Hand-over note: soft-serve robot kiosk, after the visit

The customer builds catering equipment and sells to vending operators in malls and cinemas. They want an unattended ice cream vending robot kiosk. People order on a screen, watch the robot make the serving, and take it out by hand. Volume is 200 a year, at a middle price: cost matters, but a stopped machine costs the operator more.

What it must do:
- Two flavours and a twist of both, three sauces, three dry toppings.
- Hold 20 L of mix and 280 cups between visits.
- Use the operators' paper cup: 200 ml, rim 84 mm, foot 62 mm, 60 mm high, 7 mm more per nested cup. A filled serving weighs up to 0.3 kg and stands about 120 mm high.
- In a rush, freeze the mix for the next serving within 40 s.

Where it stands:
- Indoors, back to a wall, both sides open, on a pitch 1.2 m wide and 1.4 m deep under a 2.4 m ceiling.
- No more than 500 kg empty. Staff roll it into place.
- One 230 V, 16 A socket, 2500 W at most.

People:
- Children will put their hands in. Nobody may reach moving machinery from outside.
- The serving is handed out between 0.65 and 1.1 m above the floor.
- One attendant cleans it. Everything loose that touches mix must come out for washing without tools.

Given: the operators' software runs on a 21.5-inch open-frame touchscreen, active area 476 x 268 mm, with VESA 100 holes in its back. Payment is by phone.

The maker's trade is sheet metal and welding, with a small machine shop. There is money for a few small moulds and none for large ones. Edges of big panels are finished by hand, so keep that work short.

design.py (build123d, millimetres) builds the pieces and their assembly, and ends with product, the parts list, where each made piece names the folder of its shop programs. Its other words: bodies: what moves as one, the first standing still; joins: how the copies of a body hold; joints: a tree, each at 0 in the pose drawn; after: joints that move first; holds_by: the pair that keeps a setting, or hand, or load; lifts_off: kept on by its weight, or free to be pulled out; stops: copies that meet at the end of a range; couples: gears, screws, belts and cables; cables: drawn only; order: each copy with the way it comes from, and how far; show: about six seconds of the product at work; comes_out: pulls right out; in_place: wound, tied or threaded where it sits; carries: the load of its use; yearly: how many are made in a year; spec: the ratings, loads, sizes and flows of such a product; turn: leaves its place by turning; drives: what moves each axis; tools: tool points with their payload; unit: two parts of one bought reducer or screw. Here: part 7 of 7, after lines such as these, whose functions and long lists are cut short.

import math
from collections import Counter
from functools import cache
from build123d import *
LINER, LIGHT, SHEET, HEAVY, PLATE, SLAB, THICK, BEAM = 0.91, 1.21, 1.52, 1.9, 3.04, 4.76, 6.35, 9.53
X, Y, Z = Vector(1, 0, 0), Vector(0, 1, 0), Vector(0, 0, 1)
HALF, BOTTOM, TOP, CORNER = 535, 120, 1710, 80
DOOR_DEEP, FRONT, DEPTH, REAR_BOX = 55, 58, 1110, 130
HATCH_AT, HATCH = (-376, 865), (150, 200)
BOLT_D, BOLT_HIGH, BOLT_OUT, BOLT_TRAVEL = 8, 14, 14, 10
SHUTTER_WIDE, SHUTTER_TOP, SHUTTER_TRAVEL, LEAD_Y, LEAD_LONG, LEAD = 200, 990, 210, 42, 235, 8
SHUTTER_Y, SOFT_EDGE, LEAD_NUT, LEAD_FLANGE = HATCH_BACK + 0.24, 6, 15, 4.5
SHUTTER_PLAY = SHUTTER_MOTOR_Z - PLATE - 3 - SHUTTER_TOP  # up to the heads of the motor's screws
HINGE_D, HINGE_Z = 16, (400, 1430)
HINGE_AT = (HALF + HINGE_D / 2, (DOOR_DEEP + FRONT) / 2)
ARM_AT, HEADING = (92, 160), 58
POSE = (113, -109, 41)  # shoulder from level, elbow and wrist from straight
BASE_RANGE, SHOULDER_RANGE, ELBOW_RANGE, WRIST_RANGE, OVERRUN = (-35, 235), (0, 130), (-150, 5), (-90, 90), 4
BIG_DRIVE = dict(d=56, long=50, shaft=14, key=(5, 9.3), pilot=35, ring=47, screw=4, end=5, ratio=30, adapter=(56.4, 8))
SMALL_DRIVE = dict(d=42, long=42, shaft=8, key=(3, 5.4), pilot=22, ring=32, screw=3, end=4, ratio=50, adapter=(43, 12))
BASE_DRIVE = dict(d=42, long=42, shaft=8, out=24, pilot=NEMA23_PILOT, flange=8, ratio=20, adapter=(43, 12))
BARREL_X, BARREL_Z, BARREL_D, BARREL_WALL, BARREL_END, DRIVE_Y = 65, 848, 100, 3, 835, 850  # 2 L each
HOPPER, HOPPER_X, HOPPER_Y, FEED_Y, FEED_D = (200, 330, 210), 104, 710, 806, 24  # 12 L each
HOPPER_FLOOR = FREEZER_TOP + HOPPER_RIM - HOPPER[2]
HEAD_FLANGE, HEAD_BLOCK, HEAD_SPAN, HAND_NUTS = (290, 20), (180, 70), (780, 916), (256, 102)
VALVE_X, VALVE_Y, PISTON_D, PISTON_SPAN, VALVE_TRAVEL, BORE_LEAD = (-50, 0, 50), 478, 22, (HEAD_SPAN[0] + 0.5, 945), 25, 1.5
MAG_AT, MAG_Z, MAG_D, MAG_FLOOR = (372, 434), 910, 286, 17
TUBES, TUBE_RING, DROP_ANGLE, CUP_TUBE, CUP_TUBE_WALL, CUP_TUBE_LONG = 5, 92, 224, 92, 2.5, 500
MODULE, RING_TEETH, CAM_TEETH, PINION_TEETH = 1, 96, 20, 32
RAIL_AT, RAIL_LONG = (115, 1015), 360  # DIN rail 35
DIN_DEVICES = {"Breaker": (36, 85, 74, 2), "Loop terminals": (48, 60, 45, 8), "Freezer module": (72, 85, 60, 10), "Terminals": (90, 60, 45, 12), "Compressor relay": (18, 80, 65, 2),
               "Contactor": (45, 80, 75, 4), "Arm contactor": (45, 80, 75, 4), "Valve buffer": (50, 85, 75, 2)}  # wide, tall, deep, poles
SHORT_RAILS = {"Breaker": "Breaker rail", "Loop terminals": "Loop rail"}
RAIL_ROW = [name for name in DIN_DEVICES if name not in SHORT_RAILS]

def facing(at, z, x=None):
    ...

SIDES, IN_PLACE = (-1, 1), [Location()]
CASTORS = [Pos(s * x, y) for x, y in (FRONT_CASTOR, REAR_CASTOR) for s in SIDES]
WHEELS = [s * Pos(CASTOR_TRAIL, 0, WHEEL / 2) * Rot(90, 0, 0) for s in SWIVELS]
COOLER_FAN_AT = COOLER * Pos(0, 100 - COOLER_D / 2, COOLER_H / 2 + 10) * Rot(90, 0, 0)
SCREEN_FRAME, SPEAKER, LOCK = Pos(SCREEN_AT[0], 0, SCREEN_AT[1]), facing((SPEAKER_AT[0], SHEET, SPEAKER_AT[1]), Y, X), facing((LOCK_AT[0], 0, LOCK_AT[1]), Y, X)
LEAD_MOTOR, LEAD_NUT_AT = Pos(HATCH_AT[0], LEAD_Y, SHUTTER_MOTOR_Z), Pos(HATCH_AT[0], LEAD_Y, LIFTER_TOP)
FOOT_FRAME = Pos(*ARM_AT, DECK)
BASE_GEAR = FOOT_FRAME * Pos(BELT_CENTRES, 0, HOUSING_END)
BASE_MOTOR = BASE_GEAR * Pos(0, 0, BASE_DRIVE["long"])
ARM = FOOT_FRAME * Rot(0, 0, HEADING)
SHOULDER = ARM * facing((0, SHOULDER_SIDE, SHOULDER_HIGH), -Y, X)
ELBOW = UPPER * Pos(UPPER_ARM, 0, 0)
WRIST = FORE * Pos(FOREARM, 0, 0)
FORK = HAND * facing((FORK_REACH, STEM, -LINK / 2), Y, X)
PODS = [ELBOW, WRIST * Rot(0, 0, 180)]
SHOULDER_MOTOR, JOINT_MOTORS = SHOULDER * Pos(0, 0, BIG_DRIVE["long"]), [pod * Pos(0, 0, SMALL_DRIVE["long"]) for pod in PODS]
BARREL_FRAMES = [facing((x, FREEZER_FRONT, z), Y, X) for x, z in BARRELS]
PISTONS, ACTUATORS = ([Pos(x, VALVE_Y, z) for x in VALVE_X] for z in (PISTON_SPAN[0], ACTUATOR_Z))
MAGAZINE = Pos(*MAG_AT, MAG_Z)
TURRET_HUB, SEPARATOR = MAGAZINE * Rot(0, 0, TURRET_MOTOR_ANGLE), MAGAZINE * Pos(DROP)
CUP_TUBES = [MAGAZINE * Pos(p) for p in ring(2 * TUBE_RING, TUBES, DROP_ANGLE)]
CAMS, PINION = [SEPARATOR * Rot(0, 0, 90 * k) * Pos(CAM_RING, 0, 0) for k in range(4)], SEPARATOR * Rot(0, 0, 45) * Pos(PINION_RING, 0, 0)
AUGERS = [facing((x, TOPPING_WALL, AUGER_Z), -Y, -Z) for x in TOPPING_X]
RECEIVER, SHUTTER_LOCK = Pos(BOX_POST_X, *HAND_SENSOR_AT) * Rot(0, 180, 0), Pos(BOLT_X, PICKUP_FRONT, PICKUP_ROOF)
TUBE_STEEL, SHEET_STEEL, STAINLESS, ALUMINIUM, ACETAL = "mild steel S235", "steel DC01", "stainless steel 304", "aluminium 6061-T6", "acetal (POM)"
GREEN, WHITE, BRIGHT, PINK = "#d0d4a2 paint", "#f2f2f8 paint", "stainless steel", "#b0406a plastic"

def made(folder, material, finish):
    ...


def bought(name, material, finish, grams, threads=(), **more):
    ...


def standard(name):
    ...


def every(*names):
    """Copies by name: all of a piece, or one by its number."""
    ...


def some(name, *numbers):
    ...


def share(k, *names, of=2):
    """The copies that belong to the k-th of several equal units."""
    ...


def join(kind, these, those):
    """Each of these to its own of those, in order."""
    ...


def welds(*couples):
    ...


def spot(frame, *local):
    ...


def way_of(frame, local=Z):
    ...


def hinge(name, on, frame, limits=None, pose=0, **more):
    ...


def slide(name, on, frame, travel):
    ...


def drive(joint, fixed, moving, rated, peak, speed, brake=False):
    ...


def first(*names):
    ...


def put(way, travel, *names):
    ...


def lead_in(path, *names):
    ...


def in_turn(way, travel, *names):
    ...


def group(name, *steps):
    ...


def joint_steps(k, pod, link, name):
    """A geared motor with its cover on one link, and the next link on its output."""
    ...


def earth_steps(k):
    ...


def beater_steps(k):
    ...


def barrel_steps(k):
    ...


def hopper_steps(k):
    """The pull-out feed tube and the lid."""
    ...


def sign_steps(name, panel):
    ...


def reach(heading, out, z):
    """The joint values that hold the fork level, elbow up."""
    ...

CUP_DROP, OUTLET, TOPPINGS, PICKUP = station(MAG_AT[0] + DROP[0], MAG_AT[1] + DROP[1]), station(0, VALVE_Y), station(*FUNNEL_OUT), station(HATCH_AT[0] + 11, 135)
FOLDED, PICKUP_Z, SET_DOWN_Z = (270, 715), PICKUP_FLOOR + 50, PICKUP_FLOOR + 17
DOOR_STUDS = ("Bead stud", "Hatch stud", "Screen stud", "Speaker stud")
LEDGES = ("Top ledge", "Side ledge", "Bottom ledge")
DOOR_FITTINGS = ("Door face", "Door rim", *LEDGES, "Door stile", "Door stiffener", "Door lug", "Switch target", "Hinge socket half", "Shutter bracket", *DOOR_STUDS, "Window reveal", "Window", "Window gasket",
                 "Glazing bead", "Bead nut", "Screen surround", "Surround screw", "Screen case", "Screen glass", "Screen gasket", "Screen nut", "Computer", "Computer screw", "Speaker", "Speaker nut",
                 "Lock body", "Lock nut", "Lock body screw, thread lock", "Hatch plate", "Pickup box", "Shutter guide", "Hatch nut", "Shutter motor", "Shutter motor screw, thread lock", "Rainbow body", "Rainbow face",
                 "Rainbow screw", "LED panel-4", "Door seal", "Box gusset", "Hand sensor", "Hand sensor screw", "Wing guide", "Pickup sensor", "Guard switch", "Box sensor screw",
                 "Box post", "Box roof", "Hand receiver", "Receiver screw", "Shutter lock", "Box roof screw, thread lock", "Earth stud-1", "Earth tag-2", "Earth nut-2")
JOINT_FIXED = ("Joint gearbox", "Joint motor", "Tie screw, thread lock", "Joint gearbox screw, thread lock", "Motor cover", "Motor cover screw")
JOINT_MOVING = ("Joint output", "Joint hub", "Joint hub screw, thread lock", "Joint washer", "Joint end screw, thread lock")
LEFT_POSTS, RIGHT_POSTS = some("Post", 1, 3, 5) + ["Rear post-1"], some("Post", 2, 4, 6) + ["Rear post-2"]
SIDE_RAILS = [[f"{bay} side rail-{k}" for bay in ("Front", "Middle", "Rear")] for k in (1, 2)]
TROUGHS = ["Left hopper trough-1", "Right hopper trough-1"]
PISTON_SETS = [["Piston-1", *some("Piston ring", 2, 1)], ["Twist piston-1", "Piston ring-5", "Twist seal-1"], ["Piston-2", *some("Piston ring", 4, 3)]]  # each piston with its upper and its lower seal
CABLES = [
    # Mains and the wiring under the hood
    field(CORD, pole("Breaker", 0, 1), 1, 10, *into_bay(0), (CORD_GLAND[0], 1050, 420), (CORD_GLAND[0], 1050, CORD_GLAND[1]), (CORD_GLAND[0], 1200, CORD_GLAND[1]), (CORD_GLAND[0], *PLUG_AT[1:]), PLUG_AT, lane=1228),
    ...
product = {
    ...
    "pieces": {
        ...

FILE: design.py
        "Contactor": bought("safety contactor 4 pole 230 V 20 A, coil 24 V, rail clip", "PA6 V0", "grey plastic", 340),
        "Arm contactor": bought("safety contactor 4 pole 230 V 20 A, coil 24 V, rail clip", "PA6 V0", "grey plastic", 340),
        "Valve buffer": bought("capacitor buffer module 24 V 6 A, switches off after 2 s, rail clip", "PC-ABS V0", "grey plastic", 350),
        "Freezer module": bought("refrigeration controller 24 V with 4 switched outputs, 4 probe inputs and 5 switch inputs, RS485, rail clip", "PC-ABS V0", "grey plastic", 190),
        "Compressor relay": bought("compressor relay 230 V 20 A, coil 24 V, rail clip", "PA6 V0", "grey plastic", 120),
        "Terminals": bought("terminal block 12 way 24 A with earth terminals, rail clip", "PA6 V0", "grey plastic", 150),
        "Loop rail": bought("DIN rail 35 x 7.5, 70 long", "galvanised steel DX51D", "zinc steel", 32),
        "Loop terminals": bought("double-deck terminal block 8 way with plug-in bridges, for 24 V, rail clip", "PA6 V0", "blue plastic", 90),
        "Board spacer": bought("round spacer M3 x 10, bore 3.2, outside 6, nylon", "PA6", "white plastic", 0.3),
        "Control board": made("control_board", "FR4", "green"),
        "Board screw": standard("ISO4762 M3x16"),
        "Electrical hood": made("electrical_hood", SHEET_STEEL, GREEN),
        "Hood screw": standard("TAPPING 4.2x13"),
    },
    "bodies": {
        "frame": [],  # with the cups that hang in the separator
        "door": every(*DOOR_FITTINGS),
        "lock": every("Lock spindle", "Lock cam", "Cam washer", "Lock screw, thread lock"),
        "shutter bolt": every("Shutter bolt"),
        "shutter": every("Shutter", "Shutter wing", "Shutter edge", "Wing edge"),
        "shutter lift": every("Lead nut", "Lifter", "Lead nut screw, thread lock"),
        "shutter screw": every("Lead screw"),
        "base": every("Bearing inner ring", "Bearing spacer", "Spindle", "Key", "Big pulley", "Spindle washer", "Spindle screw, thread lock", "Turntable", "Turntable screw, thread lock", "Shoulder plate", "Shoulder plate screw, thread lock",
                      "Shoulder gearbox", "Shoulder motor", "Shoulder motor screw, thread lock", "Shoulder gearbox screw, thread lock", "Base cover", "Base cover screw", "Base cover fitting", "Fitting nut", "Small fitting-1",
                      "Small fitting nut-1", "Table pin", *some("Stop pin", 1, 2)),
        "base pinion": every("Base output", "Small pulley", "Pulley set screw, thread lock"),
        "base rotor": every("Base rotor", "Base sun"),
        "shoulder": every("Shoulder output", "Upper link", "Shoulder hub", "Shoulder hub screw, thread lock", "Hub pin-1", "Shoulder washer", "Shoulder end screw, thread lock", *some("Stop pin", 3, 4), *some("Small fitting", 2, 3))
        + some("Small fitting nut", 2, 3) + share(0, *JOINT_FIXED),
        "elbow": every("Forearm", "Hub pin-2", *some("Stop pin", 5, 6), *some("Small fitting", 4, 5), *some("Small fitting nut", 4, 5)) + share(0, *JOINT_MOVING) + share(1, *JOINT_FIXED),
        "wrist": every("Wrist link", "Hub pin-3", "Cup fork", "Fork screw, thread lock", "Cup sensor", "Sensor screw") + share(1, *JOINT_MOVING),
        "shoulder rotor": every("Shoulder rotor", "Shoulder sun"),
        **{f"{name} rotor": share(k, "Joint rotor", "Joint sun") for k, name in enumerate(("elbow", "wrist"))},
        "turret": every("Turret shaft", "Turret hub", "Hub set screw, thread lock", "Turret plate", "Turret top plate", "Cup tube", "Turret pin", "Index magnet"),
        "short stack": every("Short cup stack"),
        "tall stack": every("Tall cup stack"),
        "separator": every("Separator shaft", "Separator pinion"),
        "ring gear": every("Ring gear"),
        **{f"cam {k + 1}": share(k, "Separator cam", of=4) for k in range(4)},

        **{f"beater {k + 1}": share(k, "Gear motor output", "Beater shaft", "Beater collar", "Shaft seal", "Flight", "Blade bar", "Scraper") for k in range(2)},
        **{f"valve {k + 1}": PISTON_SETS[k] + share(k, "Valve yoke", "Yoke nut, thread lock", "Actuator rod", of=3) for k in range(3)},
        **{f"auger {k + 1}": share(k, "Auger", "Auger shaft", of=3) for k in range(3)},
        **{f"castor {k + 1}": share(k, "Castor fork", of=4) for k in range(4)},
        **{f"wheel {k + 1}": share(k, "Castor wheel", of=4) for k in range(4)},
        "cooler fan": every("Cooler fan"),
    },
    "joins": [
        # Frame and shell
        *welds(("Base side", "Front castor beam"), ("Base side", "Rear castor beam"), ("Base rail", "Base side-1"), ("Base rail", "Base side-2"), ("Base rail", "Floor"), ("Base side", "Floor"),
               ("Base rail-1", "Front castor beam"), ("Base rail-3", "Rear castor beam"), (LEFT_POSTS, "Base side-1"), (RIGHT_POSTS, "Base side-2"),
               ("Cross rail", LEFT_POSTS[:2]), ("Cross rail", RIGHT_POSTS[:2]), ("Cross rail", "Deck"), ("Arm pad", "Deck"), ("Gland plate", ["Deck-1", "Rear panel-1"]),
               (SIDE_RAILS[0], LEFT_POSTS[:3]), (SIDE_RAILS[0], LEFT_POSTS[1:]), (SIDE_RAILS[1], RIGHT_POSTS[:3]), (SIDE_RAILS[1], RIGHT_POSTS[1:]),
               ("Freezer rail", SIDE_RAILS[0][1:]), ("Freezer rail", SIDE_RAILS[1][1:]), ("Wall band", some("Post", 1, 2)), ("Wall band", some("Post", 3, 4)),
               ("Bulkhead", some("Post", 5, 6)), ("Bulkhead", "Deck"), ("Liner-1", LEFT_POSTS), ("Liner-2", RIGHT_POSTS), ("Liner", "Deck"), ("Roof rib", LEFT_POSTS), ("Roof rib", RIGHT_POSTS),
               ("Left shell", "Roof rib"), ("Right shell", "Roof rib"), ("Left shell", "Right shell"), (["Left shell-1", "Right shell-1"], "Base side"), (["Left shell-1", "Right shell-1"], "Liner"),
               ("Upper gusset", "Post-4"), ("Lower gusset", "Post-4"), ("Middle side rail-3", some("Post", 4, 6)), ("Rear gusset", "Middle side rail-3"),
               ("Lock keeper", "Post-1"), ("Topping cheek", "Bulkhead"), ("Topping cheek", "Topping shelf"),
               ("Topping cheek", "Auger wall"), ("Hinge pad", "Post-2"), ("Hinge pad", "Right shell"), ("Hinge pin half", "Hinge pad"), ("Air duct", ["Post-5", "Left shell-1"]),
               ("Rail cleat", "Middle side rail-2"), ("Bulkhead", "Floor"), ("Bay roof", ["Bulkhead-1", "Freezer rail-2"])),
        *join("press", "Floor stud", "Floor"), *join("press", "Header stud", ["Left shell-1", "Right shell-1"]), *join("press", "Tray stud", "Rear panel"),
        *join("press", "Funnel stud", "Topping shelf"),
        *join("press", "Earth stud", every("Door face", "Floor", "Rear panel", "Electrical hood")),
        *join("rests", "Waste can", "Floor"), *join("rests", "Drip tray", "Deck"), *join("rests", "Sauce can", "Deck"), *join("rests", "Air filter", "Cooler frame"),
        *[j for device in DIN_DEVICES for j in join("clamp", device, SHORT_RAILS.get(device, "DIN rail"))],
        # Door and signs
        *welds(("Door rim", "Door face"), ("Door rim-1", "Door rim-2"), ("Door stiffener", "Door face"), ("Door stile", every("Door face", "Door rim-2", "Door stiffener")), ("Hinge socket half", "Door rim-2"),
               ("Top ledge", "Door rim"), ("Side ledge", "Door rim"), ("Bottom ledge", "Door rim"), ("Shutter bracket", "Door face"), ("Box gusset", "Pickup box"),
               ("Door lug", "Door face"), ("Door lug", "Door stiffener-1"), ("Switch target", "Door face"), ("Wing guide", "Pickup box"),
               ("Box post", "Pickup box"), ("Box roof", every("Pickup box", "Box post")), ("Shutter wing", "Shutter")),
        *join("glue", "Door seal", every(*LEDGES)), *join("glue", "Screen gasket", "Screen glass"), *join("glue", "Wing edge", "Shutter wing"), *join("glue", "Shutter edge", "Shutter"),
        *join("press", every(*DOOR_STUDS), "Door face"),
        *[j for k, sign in enumerate(("Left bear", "Right bear", "Sundae", "Rainbow")) for j in join("glue", [f"{sign} face-1", f"LED panel-{k + 1}"], f"{sign} body")],
        *join("glue", every("Left bear body", "Right bear body", "Sundae body", "Long plaque", "Short plaque"), "Header board"),
        # Arm
        *join("press", "Bearing outer ring", "Bearing housing"), *join("press", "Bearing inner ring-1", "Spindle"), *join("press", "Base stop pin", "Foot"),
        *join("press", "Stop pin", every("Shoulder plate", "Upper link", "Forearm")), *join("glue", "Shoulder sun", "Shoulder rotor"), *join("glue", "Joint sun", "Joint rotor"),
        *join("glue", "Base sun", "Base rotor"), *join("press", "Table pin", "Turntable"), *join("press", "Table pin", ["Spindle-1", "Shoulder plate-1", "Shoulder plate-1"]),
        *join("press", "Hub pin", every("Shoulder hub", "Joint hub")), *join("press", "Hub pin", every("Upper link", "Forearm", "Wrist link")),
        # Freezer
        *welds(("Plinth strip", "Freezer plate"), ("Runner", "Freezer plate"), ("Runner", "Freezer floor"), ("Freezer post", "Freezer floor"), ("Freezer post", "Freezer top"),
               ("Freezer front", "Freezer floor"), ("Freezer front", "Freezer top"), ("Freezer side", "Freezer floor"), ("Freezer side", "Freezer top"), ("Drive plate", "Freezer floor"),
               ("Drive plate", "Freezer side"), ("Barrel", "Freezer front"), ("Barrel", "Barrel end"), ("Barrel end", "Drive plate"), ("Feed neck", "Barrel"),
               ("Feed neck", TROUGHS), ("Probe block", "Barrel"), ("Hopper side", TROUGHS), ("Hopper side", "Freezer top"), (TROUGHS, "Freezer top"),
               ("Actuator shelf", "Freezer front"), (every("Door stud", "Head switch stud"), "Freezer front"),
               ("Foam wall", ["Drive plate-1", "Freezer top-1"]), ("Foam wall", "Freezer side"), ("Lead duct", ["Freezer front-1", "Foam wall-1"]), ("Hopper probe", TROUGHS), ("Hopper probe", "Foam wall"),
               (every("Pan rim", "Pipe collar", "Pan spigot"), "Freezer floor"), ("Pan rim", some("Freezer post", 3, 4)), ("Freezer earth stud", "Drive plate"), ("Lid liner", "Hopper lid"), ("Lid stud", "Hopper lid"),
               ("Flight", "Beater shaft"), ("Beater collar", "Beater shaft"), *[(share(n // 2, "Flight")[n % 2::2], f"Blade bar-{n + 1}") for n in range(4)]),
        *join("solder", "Evaporator coil", "Barrel"), *join("solder", some("Hopper coil", 1, 2, 2, 3), "Hopper side"), *join("press", "Shaft seal", "Beater shaft"),
        *join("rests", "Lid liner", TROUGHS), *join("rests", "Feed tube", "Feed neck"), *join("glue", every("Head magnet", "Star plate insert"), "Dispensing door"),
        *join("glue", "Insulation", TROUGHS),
        # Magazine and toppings
        *join("glue", "Cup tube", "Turret plate"), *join("glue", "Cup tube", "Turret top plate"), *join("glue", "Index magnet", "Turret plate"), *join("press", "Turret pin", "Turret hub"),
        *join("rests", "Turret plate", "Turret hub"), *welds(("Funnel slide", every("Funnel front", "Funnel back")), ("Funnel front", "Funnel back"), ("Nozzle", "Funnel front")),
    ],
    "joints": [
        # The arm's hard stops stand just past its ranges; in the cabinet the controller also keeps the fork off the window and the freezer
        hinge("base", "frame", FOOT_FRAME, BASE_RANGE, HEADING),
        hinge("base pinion", "frame", BASE_GEAR),
        hinge("base rotor", "frame", BASE_MOTOR),
        hinge("shoulder", "base", SHOULDER, SHOULDER_RANGE, POSE[0]),
        hinge("elbow", "shoulder", ELBOW, ELBOW_RANGE, POSE[1]),
        hinge("wrist", "elbow", WRIST, WRIST_RANGE, POSE[2]),
        hinge("shoulder rotor", "base", SHOULDER_MOTOR),
        hinge("elbow rotor", "shoulder", JOINT_MOTORS[0]),
        hinge("wrist rotor", "elbow", JOINT_MOTORS[1]),
        hinge("door", "frame", Pos(*HINGE_AT, HINGE_Z[0]), (0, 190), after={"lock": 90}, holds_by="hand"),
        hinge("lock", "door", LOCK, (0, 90), holds_by=["Lock spindle-1", "Lock body-1"]),
        slide("shutter bolt", "door", SHUTTER_LOCK * facing((0, 0, BOLT_HIGH), Y), BOLT_TRAVEL),
        {**slide("shutter lift", "door", LEAD_NUT_AT, SHUTTER_TRAVEL), "after": {"shutter bolt": BOLT_TRAVEL}},
        # The shutter only rests on the nut, which runs on down if a hand stops the shutter; let go, it falls back
        {**slide("shutter", "shutter lift", Pos(HATCH_AT[0], SHUTTER_Y, SHUTTER_TOP), SHUTTER_PLAY), "after": {"shutter bolt": BOLT_TRAVEL}, "holds_by": "hand"},
        hinge("shutter screw", "door", LEAD_MOTOR),
        hinge("turret", "frame", MAGAZINE),
        *[{**slide(name, "turret", tube * Pos(0, 0, MAG_FLOOR), CUP_TUBE_LONG), "comes_out": True, "lifts_off": True} for name, tube in (("short stack", CUP_TUBES[0]), ("tall stack", CUP_TUBES[-1]))],
        hinge("separator", "frame", PINION),
        hinge("ring gear", "frame", SEPARATOR),
        *[hinge(f"cam {k + 1}", "frame", at) for k, at in enumerate(CAMS)],
        *[hinge(f"beater {k + 1}", "frame", at) for k, at in enumerate(BARREL_FRAMES)],
        *[slide(f"valve {k + 1}", "frame", at, VALVE_TRAVEL) for k, at in enumerate(PISTONS)],
        *[hinge(f"auger {k + 1}", "frame", at) for k, at in enumerate(AUGERS)],
        *[hinge(f"castor {k + 1}", "frame", at * Pos(0, 0, BOTTOM - 30)) for k, at in enumerate(CASTORS)],
        *[hinge(f"wheel {k + 1}", f"castor {k + 1}", at) for k, at in enumerate(WHEELS)],
        hinge("cooler fan", "frame", COOLER_FAN_AT),
    ],
    "stops": [
        *[{"joint": "shutter bolt", "at": end, "between": ["Shutter bolt-1", "Shutter lock-1"]} for end in (0, BOLT_TRAVEL)],
        {"joint": "shutter lift", "at": 0, "between": ["Lifter-1", "Box roof-1"]},
        {"joint": "shutter lift", "at": SHUTTER_TRAVEL, "between": ["Lead nut-1", "Shutter motor-1"]},
        {"joint": "shutter", "at": 0, "between": ["Shutter-1", "Lead nut-1"]},
        {"joint": "shutter", "at": SHUTTER_PLAY, "between": ["Shutter-1", "Shutter motor screw, thread lock-1"]},
        *[{"joint": f"valve {k}", "at": end, "between": [f"Actuator rod-{k}", f"Valve actuator-{k}"]} for k in (1, 2, 3) for end in (0, VALVE_TRAVEL)],
    ],
    "couples": [
        {"follows": "base pinion", "drive": "base", "between": ["Small pulley-1", "Big pulley-1"], "belt": "Belt-1"},
        {"follows": "base rotor", "drive": "base pinion", "ratio": BASE_DRIVE["ratio"], "between": ["Base sun-1", "Base output-1"], "unit": True},
        {"follows": "shoulder rotor", "drive": "shoulder", "ratio": BIG_DRIVE["ratio"], "between": ["Shoulder sun-1", "Shoulder output-1"], "unit": True},
        *[{"follows": f"{name} rotor", "drive": name, "ratio": SMALL_DRIVE["ratio"], "between": [f"Joint sun-{k}", f"Joint output-{k}"], "unit": True} for k, name in ((1, "elbow"), (2, "wrist"))],
        {"follows": "shutter screw", "drive": "shutter lift", "ratio": -360 / LEAD, "between": ["Lead screw-1", "Lead nut-1"], "unit": True},
        {"follows": "ring gear", "drive": "separator", "ratio": -PINION_TEETH / RING_TEETH, "between": ["Ring gear-1", "Separator pinion-1"]},
        *[{"follows": f"cam {k}", "drive": "ring gear", "ratio": -RING_TEETH / CAM_TEETH, "between": [f"Separator cam-{k}", "Ring gear-1"]} for k in (1, 2, 3, 4)],
    ],
    "drives": [
        drive("base", "Base motor-1", "Base rotor-1", 4, 7, 90, True),
        drive("shoulder", "Shoulder motor-1", "Shoulder rotor-1", 8, 20, 60, True),
        drive("elbow", "Joint motor-1", "Joint rotor-1", 4, 7, 60, True),
        drive("wrist", "Joint motor-2", "Joint rotor-2", 4, 7, 90, True),
        drive("shutter lift", "Shutter motor-1", "Lead screw-1", 30, 90, 80),
        drive("shutter bolt", "Shutter lock-1", "Shutter bolt-1", 5, 5, 200),
        drive("turret", "Turret motor-1", "Turret shaft-1", 3.5, 7, 60, True),
        drive("separator", "Separator motor-1", "Separator shaft-1", 1, 2, 360, True),
        *[drive(f"beater {k}", f"Gear motor-{k}", f"Gear motor output-{k}", 36, 54, 1080) for k in (1, 2)],
        *[drive(f"valve {k}", f"Valve actuator-{k}", f"Actuator rod-{k}", 200, 250, 25) for k in (1, 2, 3)],
        *[drive(f"auger {k}", f"Auger motor-{k}", f"Auger shaft-{k}", 1, 2, 360, True) for k in (1, 2, 3)],
    ],
    "tools": [{"on": "Cup fork-1", "at": spot(FORK), "payload_kg": 0.3}],
    "carries": [{"on": TROUGHS, "newtons": 260}],  # 24 L of mix
    "cables": CABLES,
    "order": [
        # The welded cabinet
        first("Front castor beam", "Rear castor beam"),
        *in_turn(Z, 60, "Base side", "Base rail"), group("floor", first("Floor"), put(-Z, 15, "Floor stud", "Earth stud-2")), put(Z, 60, "@floor"), put(Z, 60, "Post", "Rear post"), put(Z, 1150, "Cross rail"),
        group("deck", first("Deck"), put(-Z, 20, "Arm pad"), put(Z, 20, "Gland plate-1")), put(Z, 1150, "@deck"),
        put(Z, 1050, "Front side rail", "Middle side rail", "Rear side rail", "Wall band"), put(Z, 1050, "Freezer rail"), put(-X, 20, "Rail cleat"), put(Z, 1500, "Bulkhead"), put(Y, 520, "Bay roof"),
        put(Z, 800, "Topping cheek"), group("topping shelf", first("Topping shelf"), put(Y, 20, "Funnel stud")), *in_turn(Z, 800, "@topping shelf", "Auger wall"),
        put(X, 20, "Hinge pad"), put(-X, 40, "Liner-1"), put(X, 40, "Liner-2"), put(Z, 1050, "Lower gusset", "Rear gusset", "Lock keeper"), put(Z, 1050, "Upper gusset"),
        put(Z, 100, "Roof rib"), put(-X, 60, "Air duct"), group("left shell", first("Left shell"), put(-Z, 15, "Header stud-1")), group("right shell", first("Right shell"), put(-Z, 15, "Header stud-2")),
        put(-X, 560, "@left shell"), put(X, 560, "@right shell"), put(X, 30, "Hinge pin half"),
        put(-Z, 30, "Castor plate", "Castor fork", "Castor wheel"),
        *[lead_in([-17 * Z, 45 * way], *every("Castor bolt, thread lock")[k::4]) for k, way in enumerate((-X, X, X, -X))],
        put(-Y, 12, "Plate grommet-2", "Plate grommet-3", "Sheet grommet-3", *some("Bulkhead grommet", 1, 2, 3, 4)),
        put(Z, 12, "Roof grommet", "Sheet grommet-1", "Sheet grommet-2", "Bulkhead grommet-5", "Harness grommet-3"), put(-Y, 20, "Waste switch"), put(Y, 15, "Waste switch screw"),
        # Cooling and drain
        lead_in([13 * Z, 520 * Y], "Cooler frame", "Cooler fan", "Compressor", "Cooler pipes"), lead_in([520 * Z, 520 * Y], "Cooler nut-1"), lead_in([15 * Z, 200 * Y], *some("Cooler nut", 2, 4)), lead_in([15 * Z, 150 * X, 500 * Y], "Cooler nut-3"),
        put(Z, 12, "Roof plug"), *[lead_in([15 * Z, 100 * Y], n) for n in ("Earth tag-1", "Earth nut-1")], *earth_steps(2),
        put(-Y, 400, "Air filter"), lead_in([5 * Z, -620 * Y], "Waste can"),
        # The freezer is welded on a bench and slid in from the front
        group("freezer", first("Freezer plate"), put(Z, 60, "Plinth strip", "Runner"), put(Z, 20, "Freezer floor"), put(Z, 40, "Pipe collar", "Pan spigot"), *in_turn(Z, 470, "Freezer post", "Freezer front", "Pan rim"),
              barrel_steps(0), barrel_steps(1), lead_in([10 * Y, 470 * Z], "Drive plate"), *in_turn(Z, 470, "Freezer side", "Foam wall", "Lead duct"),
              group("hoppers", first(*TROUGHS), *in_turn(Z, 220, "Hopper side", "Hopper coil")),
              put(Z, 220, "@hoppers"), put(Z, 20, "Freezer top"), put(Y, 90, "Hopper probe", "Barrel probe", "Freezer earth stud"), put(-Y, 90, "Actuator shelf", "Door stud", "Head switch stud"),
              *[lead_in([80 * Y, 40 * Z, 200 * Y], n) for n in ("Solenoid valve", "Solenoid screw")], earth_steps(5),
              {"put": every("Insulation"), "in_place": "poured"}, put(-Y, 12, "Plate grommet-1"), put(Y, 12, "Sheet grommet-4"), put(Z, 12, "Plate grommet-4"),
              put(Y, 250, "Gear motor", "Gear motor output"), put(Y, 240, "Gear motor screw, thread lock"), beater_steps(0), beater_steps(1),
              *in_turn(-Y, 30, "Head switch", "Head switch nut, thread lock"),
              put(Z, 90, "Valve actuator", "Actuator rod"), put(-Z, 12, "Actuator screw, thread lock"), *in_turn(-Z, 20, "Yoke nut, thread lock", "Valve yoke"),
              put(-Y, 150, "Head cover"), put(-X, 15, *share(0, "Head cover screw")), put(X, 15, *share(1, "Head cover screw")),
              # The dispensing door goes on last, as it does after every wash
              group("dispensing door", first("Dispensing door"), put(Y, 15, "Door gasket", "Front bush"), put(Z, 15, "Head magnet"), put(-Z, 15, "Star plate insert"),
                    *[[group(f"piston {k + 1}", first(piston), put(-Z, 70, upper), put(-Z, 40, lower)), put(Z, 140, f"@piston {k + 1}")] for k, (piston, upper, lower) in enumerate(PISTON_SETS)],
                    *in_turn(-Z, 20, "Star plate", "Star plate screw")),
              put(-Y, 150, "@dispensing door"), put(-Y, 30, "Hand nut")),
        lead_in([2 * Z, -1100 * Y], "@freezer"), put(Z, 50, "Freezer bolt"), lead_in([-35 * Z, -520 * Y], *share(0, "Freezer nut")), lead_in([-45 * Z, 120 * Y], *share(1, "Freezer nut")),
        *hopper_steps(0), *hopper_steps(1),
        lead_in([62 * Z, -560 * Y], "Drip tray"),
        # Toppings and sauces
        lead_in([18 * Y, 300 * Z], "Auger motor", "Auger shaft"), lead_in([-11 * Y, 30 * Z, -520 * Y], "Auger motor screw"),
        put(-Y, 60, "Sauce pump", "Stop box", "Stop head", "Service box", "Service key"), put(-Y, 20, "Pump screw", "Stop box screw"),
        put(-Y, 520, "Canister", "Canister lid", "Auger"), lead_in([-45 * Z, -440 * Y], "Canister screw"),
        group("funnel", first("Funnel back"), *in_turn(-Y, 20, "Funnel slide", "Funnel front"), put(X, 20, "Nozzle")), put(-Y, 380, "@funnel"), put(-Y, 20, "Funnel nut"),
        lead_in([5 * Z, -100 * Y, 300 * X, -400 * Y], "Sauce can"),
        # Cup magazine
        group("magazine", first("Magazine bracket"), put(-Z, 80, "Turret motor", "Turret shaft"), put(Z, 15, "Turret motor screw"), *in_turn(Z, 20, "Turret hub", "Turret pin"), put(way_of(TURRET_HUB, X), 15, "Hub set screw, thread lock"),
              put(Z, 30, "Magazine base"), put(-Z, 70, "Magazine base screw", "Index sensor"), put(-Z, 70, "Index sensor nut"),
              group("separator", first("Separator floor"), put(-Z, 25, "Separator motor", "Separator shaft"), *in_turn(Z, 20, "Separator motor screw", "Ring gear"),
                    put(Z, 20, "Separator cam", "Separator pinion"), put(Z, 50, "Separator housing")),
              put(-Z, 70, "@separator"), put(-Z, 75, "Separator screw"), put(Z, 130, "Cup nest")),
        lead_in([380 * Z, -30 * X, -560 * Y], "@magazine"), put(-Y, 20, "Bracket screw"),
        group("turret", first("Turret plate"), put(Z, 20, "Index magnet", "Cup tube"), put(Z, 20, "Turret top plate"), put(Z, 510, "Short cup stack", "Tall cup stack")),
        lead_in([30 * Z, (-16, -79, 0), (-10, -60, 0), -420 * Y], "@turret"),
        *[lead_in([-15 * Y, -60 * Z, -260 * Y], n) for n in ("Lamp", "Lamp screw")], *in_turn(-Y, 30, "Door switch", "Door switch screw"),
        # The arm is built from the foot to the fork and lowered into the deck
        group("arm", first("Foot"), put(Z, 20, "Base stop pin"), put(Z, 150, "Bearing housing"), put(Z, 25, "Housing screw, thread lock"),
              put(Z, 30, "Bearing outer ring-1", "Bearing inner ring-1"), put(Z, 185, "Spindle"), put(-Z, 150, "Bearing spacer"), put(-Z, 45, "Bearing outer ring-2", "Bearing inner ring-2"),
              *in_turn(Z, 25, "Turntable", "Turntable screw, thread lock", "Table pin-1"), *in_turn(way_of(ARM, Y), 25, "Shoulder plate", "Shoulder plate screw, thread lock"),
              put(way_of(ARM, Y), 20, *some("Stop pin", 1, 2), *some("Table pin", 2, 3)),
              put(way_of(SHOULDER), 45, "Shoulder gearbox", "Shoulder sun", "Shoulder output"), put(way_of(ARM, Y), 20, "Shoulder gearbox screw, thread lock"),
              put(way_of(SHOULDER), 30, "Shoulder motor", "Shoulder rotor"), put(way_of(SHOULDER), 70, "Shoulder motor screw, thread lock"),
              group("base cover", first("Base cover"), put(Z, 15, "Base cover fitting", "Small fitting-1"), put(-Z, 105, "Fitting nut", "Small fitting nut-1")), put(Z, 110, "@base cover"),
              *[put(way_of(ARM, s * X), 15, *share(k, "Base cover screw")) for k, s in enumerate(SIDES)],
              group("upper arm", first("Upper link"), *in_turn(way_of(ARM, Y), 25, "Shoulder hub", "Shoulder hub screw, thread lock", "Hub pin-1")), put(way_of(ARM, Y), 30, "@upper arm"),
              *in_turn(way_of(ARM, Y), 20, "Shoulder washer", "Shoulder end screw, thread lock"), joint_steps(0, PODS[0], "Forearm", "forearm"), joint_steps(1, PODS[1], "Wrist link", "wrist")),
        lead_in([160 * Z, -420 * Y], "@arm"), put(Z, 15, "Foot screw, thread lock", "Deck fitting"),
        group("fork", first("Cup fork"), put(way_of(FORK, -Z), 20, "Cup sensor"), put(way_of(FORK), 20, "Sensor screw")),
        *[lead_in([lift * Vector(way_of(FORK)), -450 * Y], n) for lift, n in ((2, "@fork"), (20, "Fork screw, thread lock"))],
        group("base drive", first("Motor plate"), put(Z, 30, "Base gearbox", "Base sun", "Base output"), put(-Z, 20, "Base gearbox screw, thread lock"), put(Z, 25, "Base motor", "Base rotor"),
              put(Z, 55, "Base motor screw, thread lock"), put(-Z, 30, "Small pulley"), put(X, 40, "Pulley set screw, thread lock")),
        lead_in([-130 * Z, -200 * Y], "@base drive"), put(-Z, 20, "Motor plate screw, thread lock"), lead_in([Vector(way_of(ARM, X)) * 5, -30 * Z], "Key"), *in_turn(-Z, 35, "Big pulley", "Spindle washer", "Spindle screw, thread lock"),
        {"put": ["Belt-1"], "in_place": "wound"},  # it is laid over the flanges with the motor slid in, and tensioned by sliding it out
        *in_turn(-Z, 40, "Belt guard", "Guard screw"),
        # Door
        group("door", first("Door face"), put(-Y, 35, *DOOR_STUDS, "Earth stud-1"), *in_turn(Y, 60, "Door rim-1", "Door rim-2", "Door stile"), put(Y, 60, "Door stiffener", "Shutter bracket", "Switch target"), put(Y, 60, "Door lug"),
              *in_turn(Y, 20, *LEDGES), put(X, 20, "Hinge socket half"), earth_steps(1),
              group("pane", first("Window"), {"put": ["Window gasket-1"], "in_place": "wound"}),  # the channel is pushed on round the glass
              *in_turn(Y, 60, "Window reveal", "@pane", "Glazing bead", "Bead nut"), put(-Y, 20, "Screen surround"), put(Y, 60, "Surround screw"),
              group("screen", first("Screen case", "Screen glass"), put(-Y, 10, "Screen gasket")), put(Y, 70, "@screen"), put(Y, 60, "Computer", "Speaker"), put(Y, 60, "Screen nut", "Computer screw", "Speaker nut"),
              put(-Y, 80, "Lock body", "Lock spindle"), *in_turn(Y, 70, "Lock nut", "Lock body screw, thread lock", "Hatch plate"),
              group("shutter", first("Shutter"), put(Y, 20, "Shutter wing"), put(-Z, 20, "Shutter edge"), put(Z, 20, "Wing edge")), *in_turn(Y, 70, "@shutter", "Shutter guide"),
              group("pickup box", first("Pickup box"), put(-Z, 45, "Box gusset"), put(Y, 30, "Wing guide"), *in_turn(Z, 20, "Box post", "Box roof"), put(X, 20, "Hand sensor", "Pickup sensor"),
                    put(-Y, 30, "Hand receiver"), put(Z, 15, "Guard switch", "Shutter lock", "Shutter bolt"), put(-X, 15, "Hand sensor screw", "Box sensor screw"), put(X, 15, "Receiver screw"),
                    put(-Z, 15, "Box roof screw, thread lock")), put(Y, 200, "@pickup box"), put(Y, 60, "Hatch nut"),
              group("shutter lift", first("Lifter"), put(Z, 20, "Lead nut", "Lead screw", "Shutter motor"), put(-Z, 15, "Lead nut screw, thread lock")), put(Y, 70, "@shutter lift"), put(-Z, 15, "Shutter motor screw, thread lock"),
              sign_steps("Rainbow", 4), put(-Y, 20, "@Rainbow"), put(Y, 60, "Rainbow screw"), put(Y, 20, "Door seal")),
        {**lead_in([40 * Z, -100 * Y], "@door"), "turn": {"at": [*HINGE_AT, HINGE_Z[0]], "axis": [0, 0, 1], "angle": 40}},  # it is hung on its pins while it stands open
        *[lead_in([200 * Y, 650 * Z, 400 * X, 900 * Y], n) for n in ("Lock cam", "Cam washer", "Lock screw, thread lock")],
        # Rear panel with the electrics
        group("rear panel", first("Rear panel"), put(-Y, 15, "Gland plate-2"), put(-Y, 20, "Tray stud", "Earth stud-3"), put(Y, 20, "Cord gland", *some("Harness grommet", 1, 2)), earth_steps(3),
              *in_turn(Y, 20, "Service cover", "Service cover screw", "Bay cover", "Bay cover screw", "Tray washer", "Electrical tray", "Tray nut"),
              put(Y, 20, "Motion supply", "Logic supply", "Mains filter", "Arm driver", "Beater inverter", "DIN rail", "Loop rail", "Board spacer", "Breaker post"), put(Y, 120, "Unit screw"),
              *in_turn(Y, 20, "Breaker rail", "Breaker rail screw"),
              *in_turn(X, RAIL_LONG, *RAIL_ROW), put(X, 60, *SHORT_RAILS), *in_turn(Y, 20, "Control board", "Board screw")),
        put(Y, 30, "@rear panel"), put(Y, 20, "Rear panel screw"), group("hood", first("Electrical hood"), put(Y, 15, "Earth stud-4"), earth_steps(4)), put(Y, 140, "@hood"), put(Y, 20, "Hood screw"), put(Z, 40, "Mains plug"),
        # Header
        *in_turn(Z, 20, "Header angle", "Header nut"),
        group("header", first("Header board"), put(-Y, 20, "Long plaque", "Short plaque"),
              *[[sign_steps(sign, k + 1), put(-Y, 20, f"@{sign}")] for k, sign in enumerate(("Left bear", "Right bear", "Sundae"))]),
        put(-Y, 20, "@header"), put(Y, 20, "Header screw"),
    ],
    "show": [
        {"light": True, "move": reach(HEADING, *FOLDED), "seconds": 0.6},
        {"move": reach(*CUP_DROP, 790), "seconds": 0.7},
        {"move": {"separator": -360 * CAM_TEETH / PINION_TEETH}, "seconds": 0.5},
        {"move": reach(CUP_DROP[0], *FOLDED), "seconds": 0.5},
        {"move": reach(OUTLET[0], *FOLDED), "seconds": 0.7},
        {"move": reach(*OUTLET, 735), "seconds": 0.3},
        {"move": {"valve 2": VALVE_TRAVEL, "beater 1": 360, "beater 2": 360}, "seconds": 0.5},
        {"move": {**reach(*OUTLET, 705), "valve 2": 0, "beater 1": 720, "beater 2": 720}, "seconds": 0.6},
        {"move": reach(TOPPINGS[0], *FOLDED), "seconds": 0.7},
        {"move": reach(*TOPPINGS, 688), "seconds": 0.6},
        {"move": {"auger 3": 180}, "seconds": 0.4},
        {"move": reach(TOPPINGS[0], *FOLDED), "seconds": 0.5},
        {"move": reach(PICKUP[0], *FOLDED), "seconds": 0.5},
        {"move": reach(PICKUP[0], 300, PICKUP_Z), "seconds": 0.5},
        {"move": reach(*PICKUP, PICKUP_Z), "seconds": 0.6},
        {"move": reach(*PICKUP, SET_DOWN_Z), "seconds": 0.4},
        *[{"move": reach(PICKUP[0], out, SET_DOWN_Z), "seconds": 0.3} for out in (400, 330)],
        {"move": {"shutter bolt": BOLT_TRAVEL}, "seconds": 0.2},
        {"move": {"shutter lift": SHUTTER_TRAVEL}, "seconds": 1},
    ],
    "spec": {
        "size": [2 * HALF, DEPTH + REAR_BOX, 2170],
        "grams": 365000,
        "volts": 230,
        "watts": 2500,
        "mates": [["Screen case-1", "VESA 100"]],
        "flows": [{"of": "ice cream mix", "bar": 0.5, "in": [-BARREL_X, FEED_Y, HOPPER_FLOOR - 10], "out": [VALVE_X[0], VALVE_Y, HEAD_SPAN[0] - SHEET / 2],
                   "open": {"valve 1": VALVE_TRAVEL}, "shut": {"valve 1": 0}, "bore": 10}],
    },
}
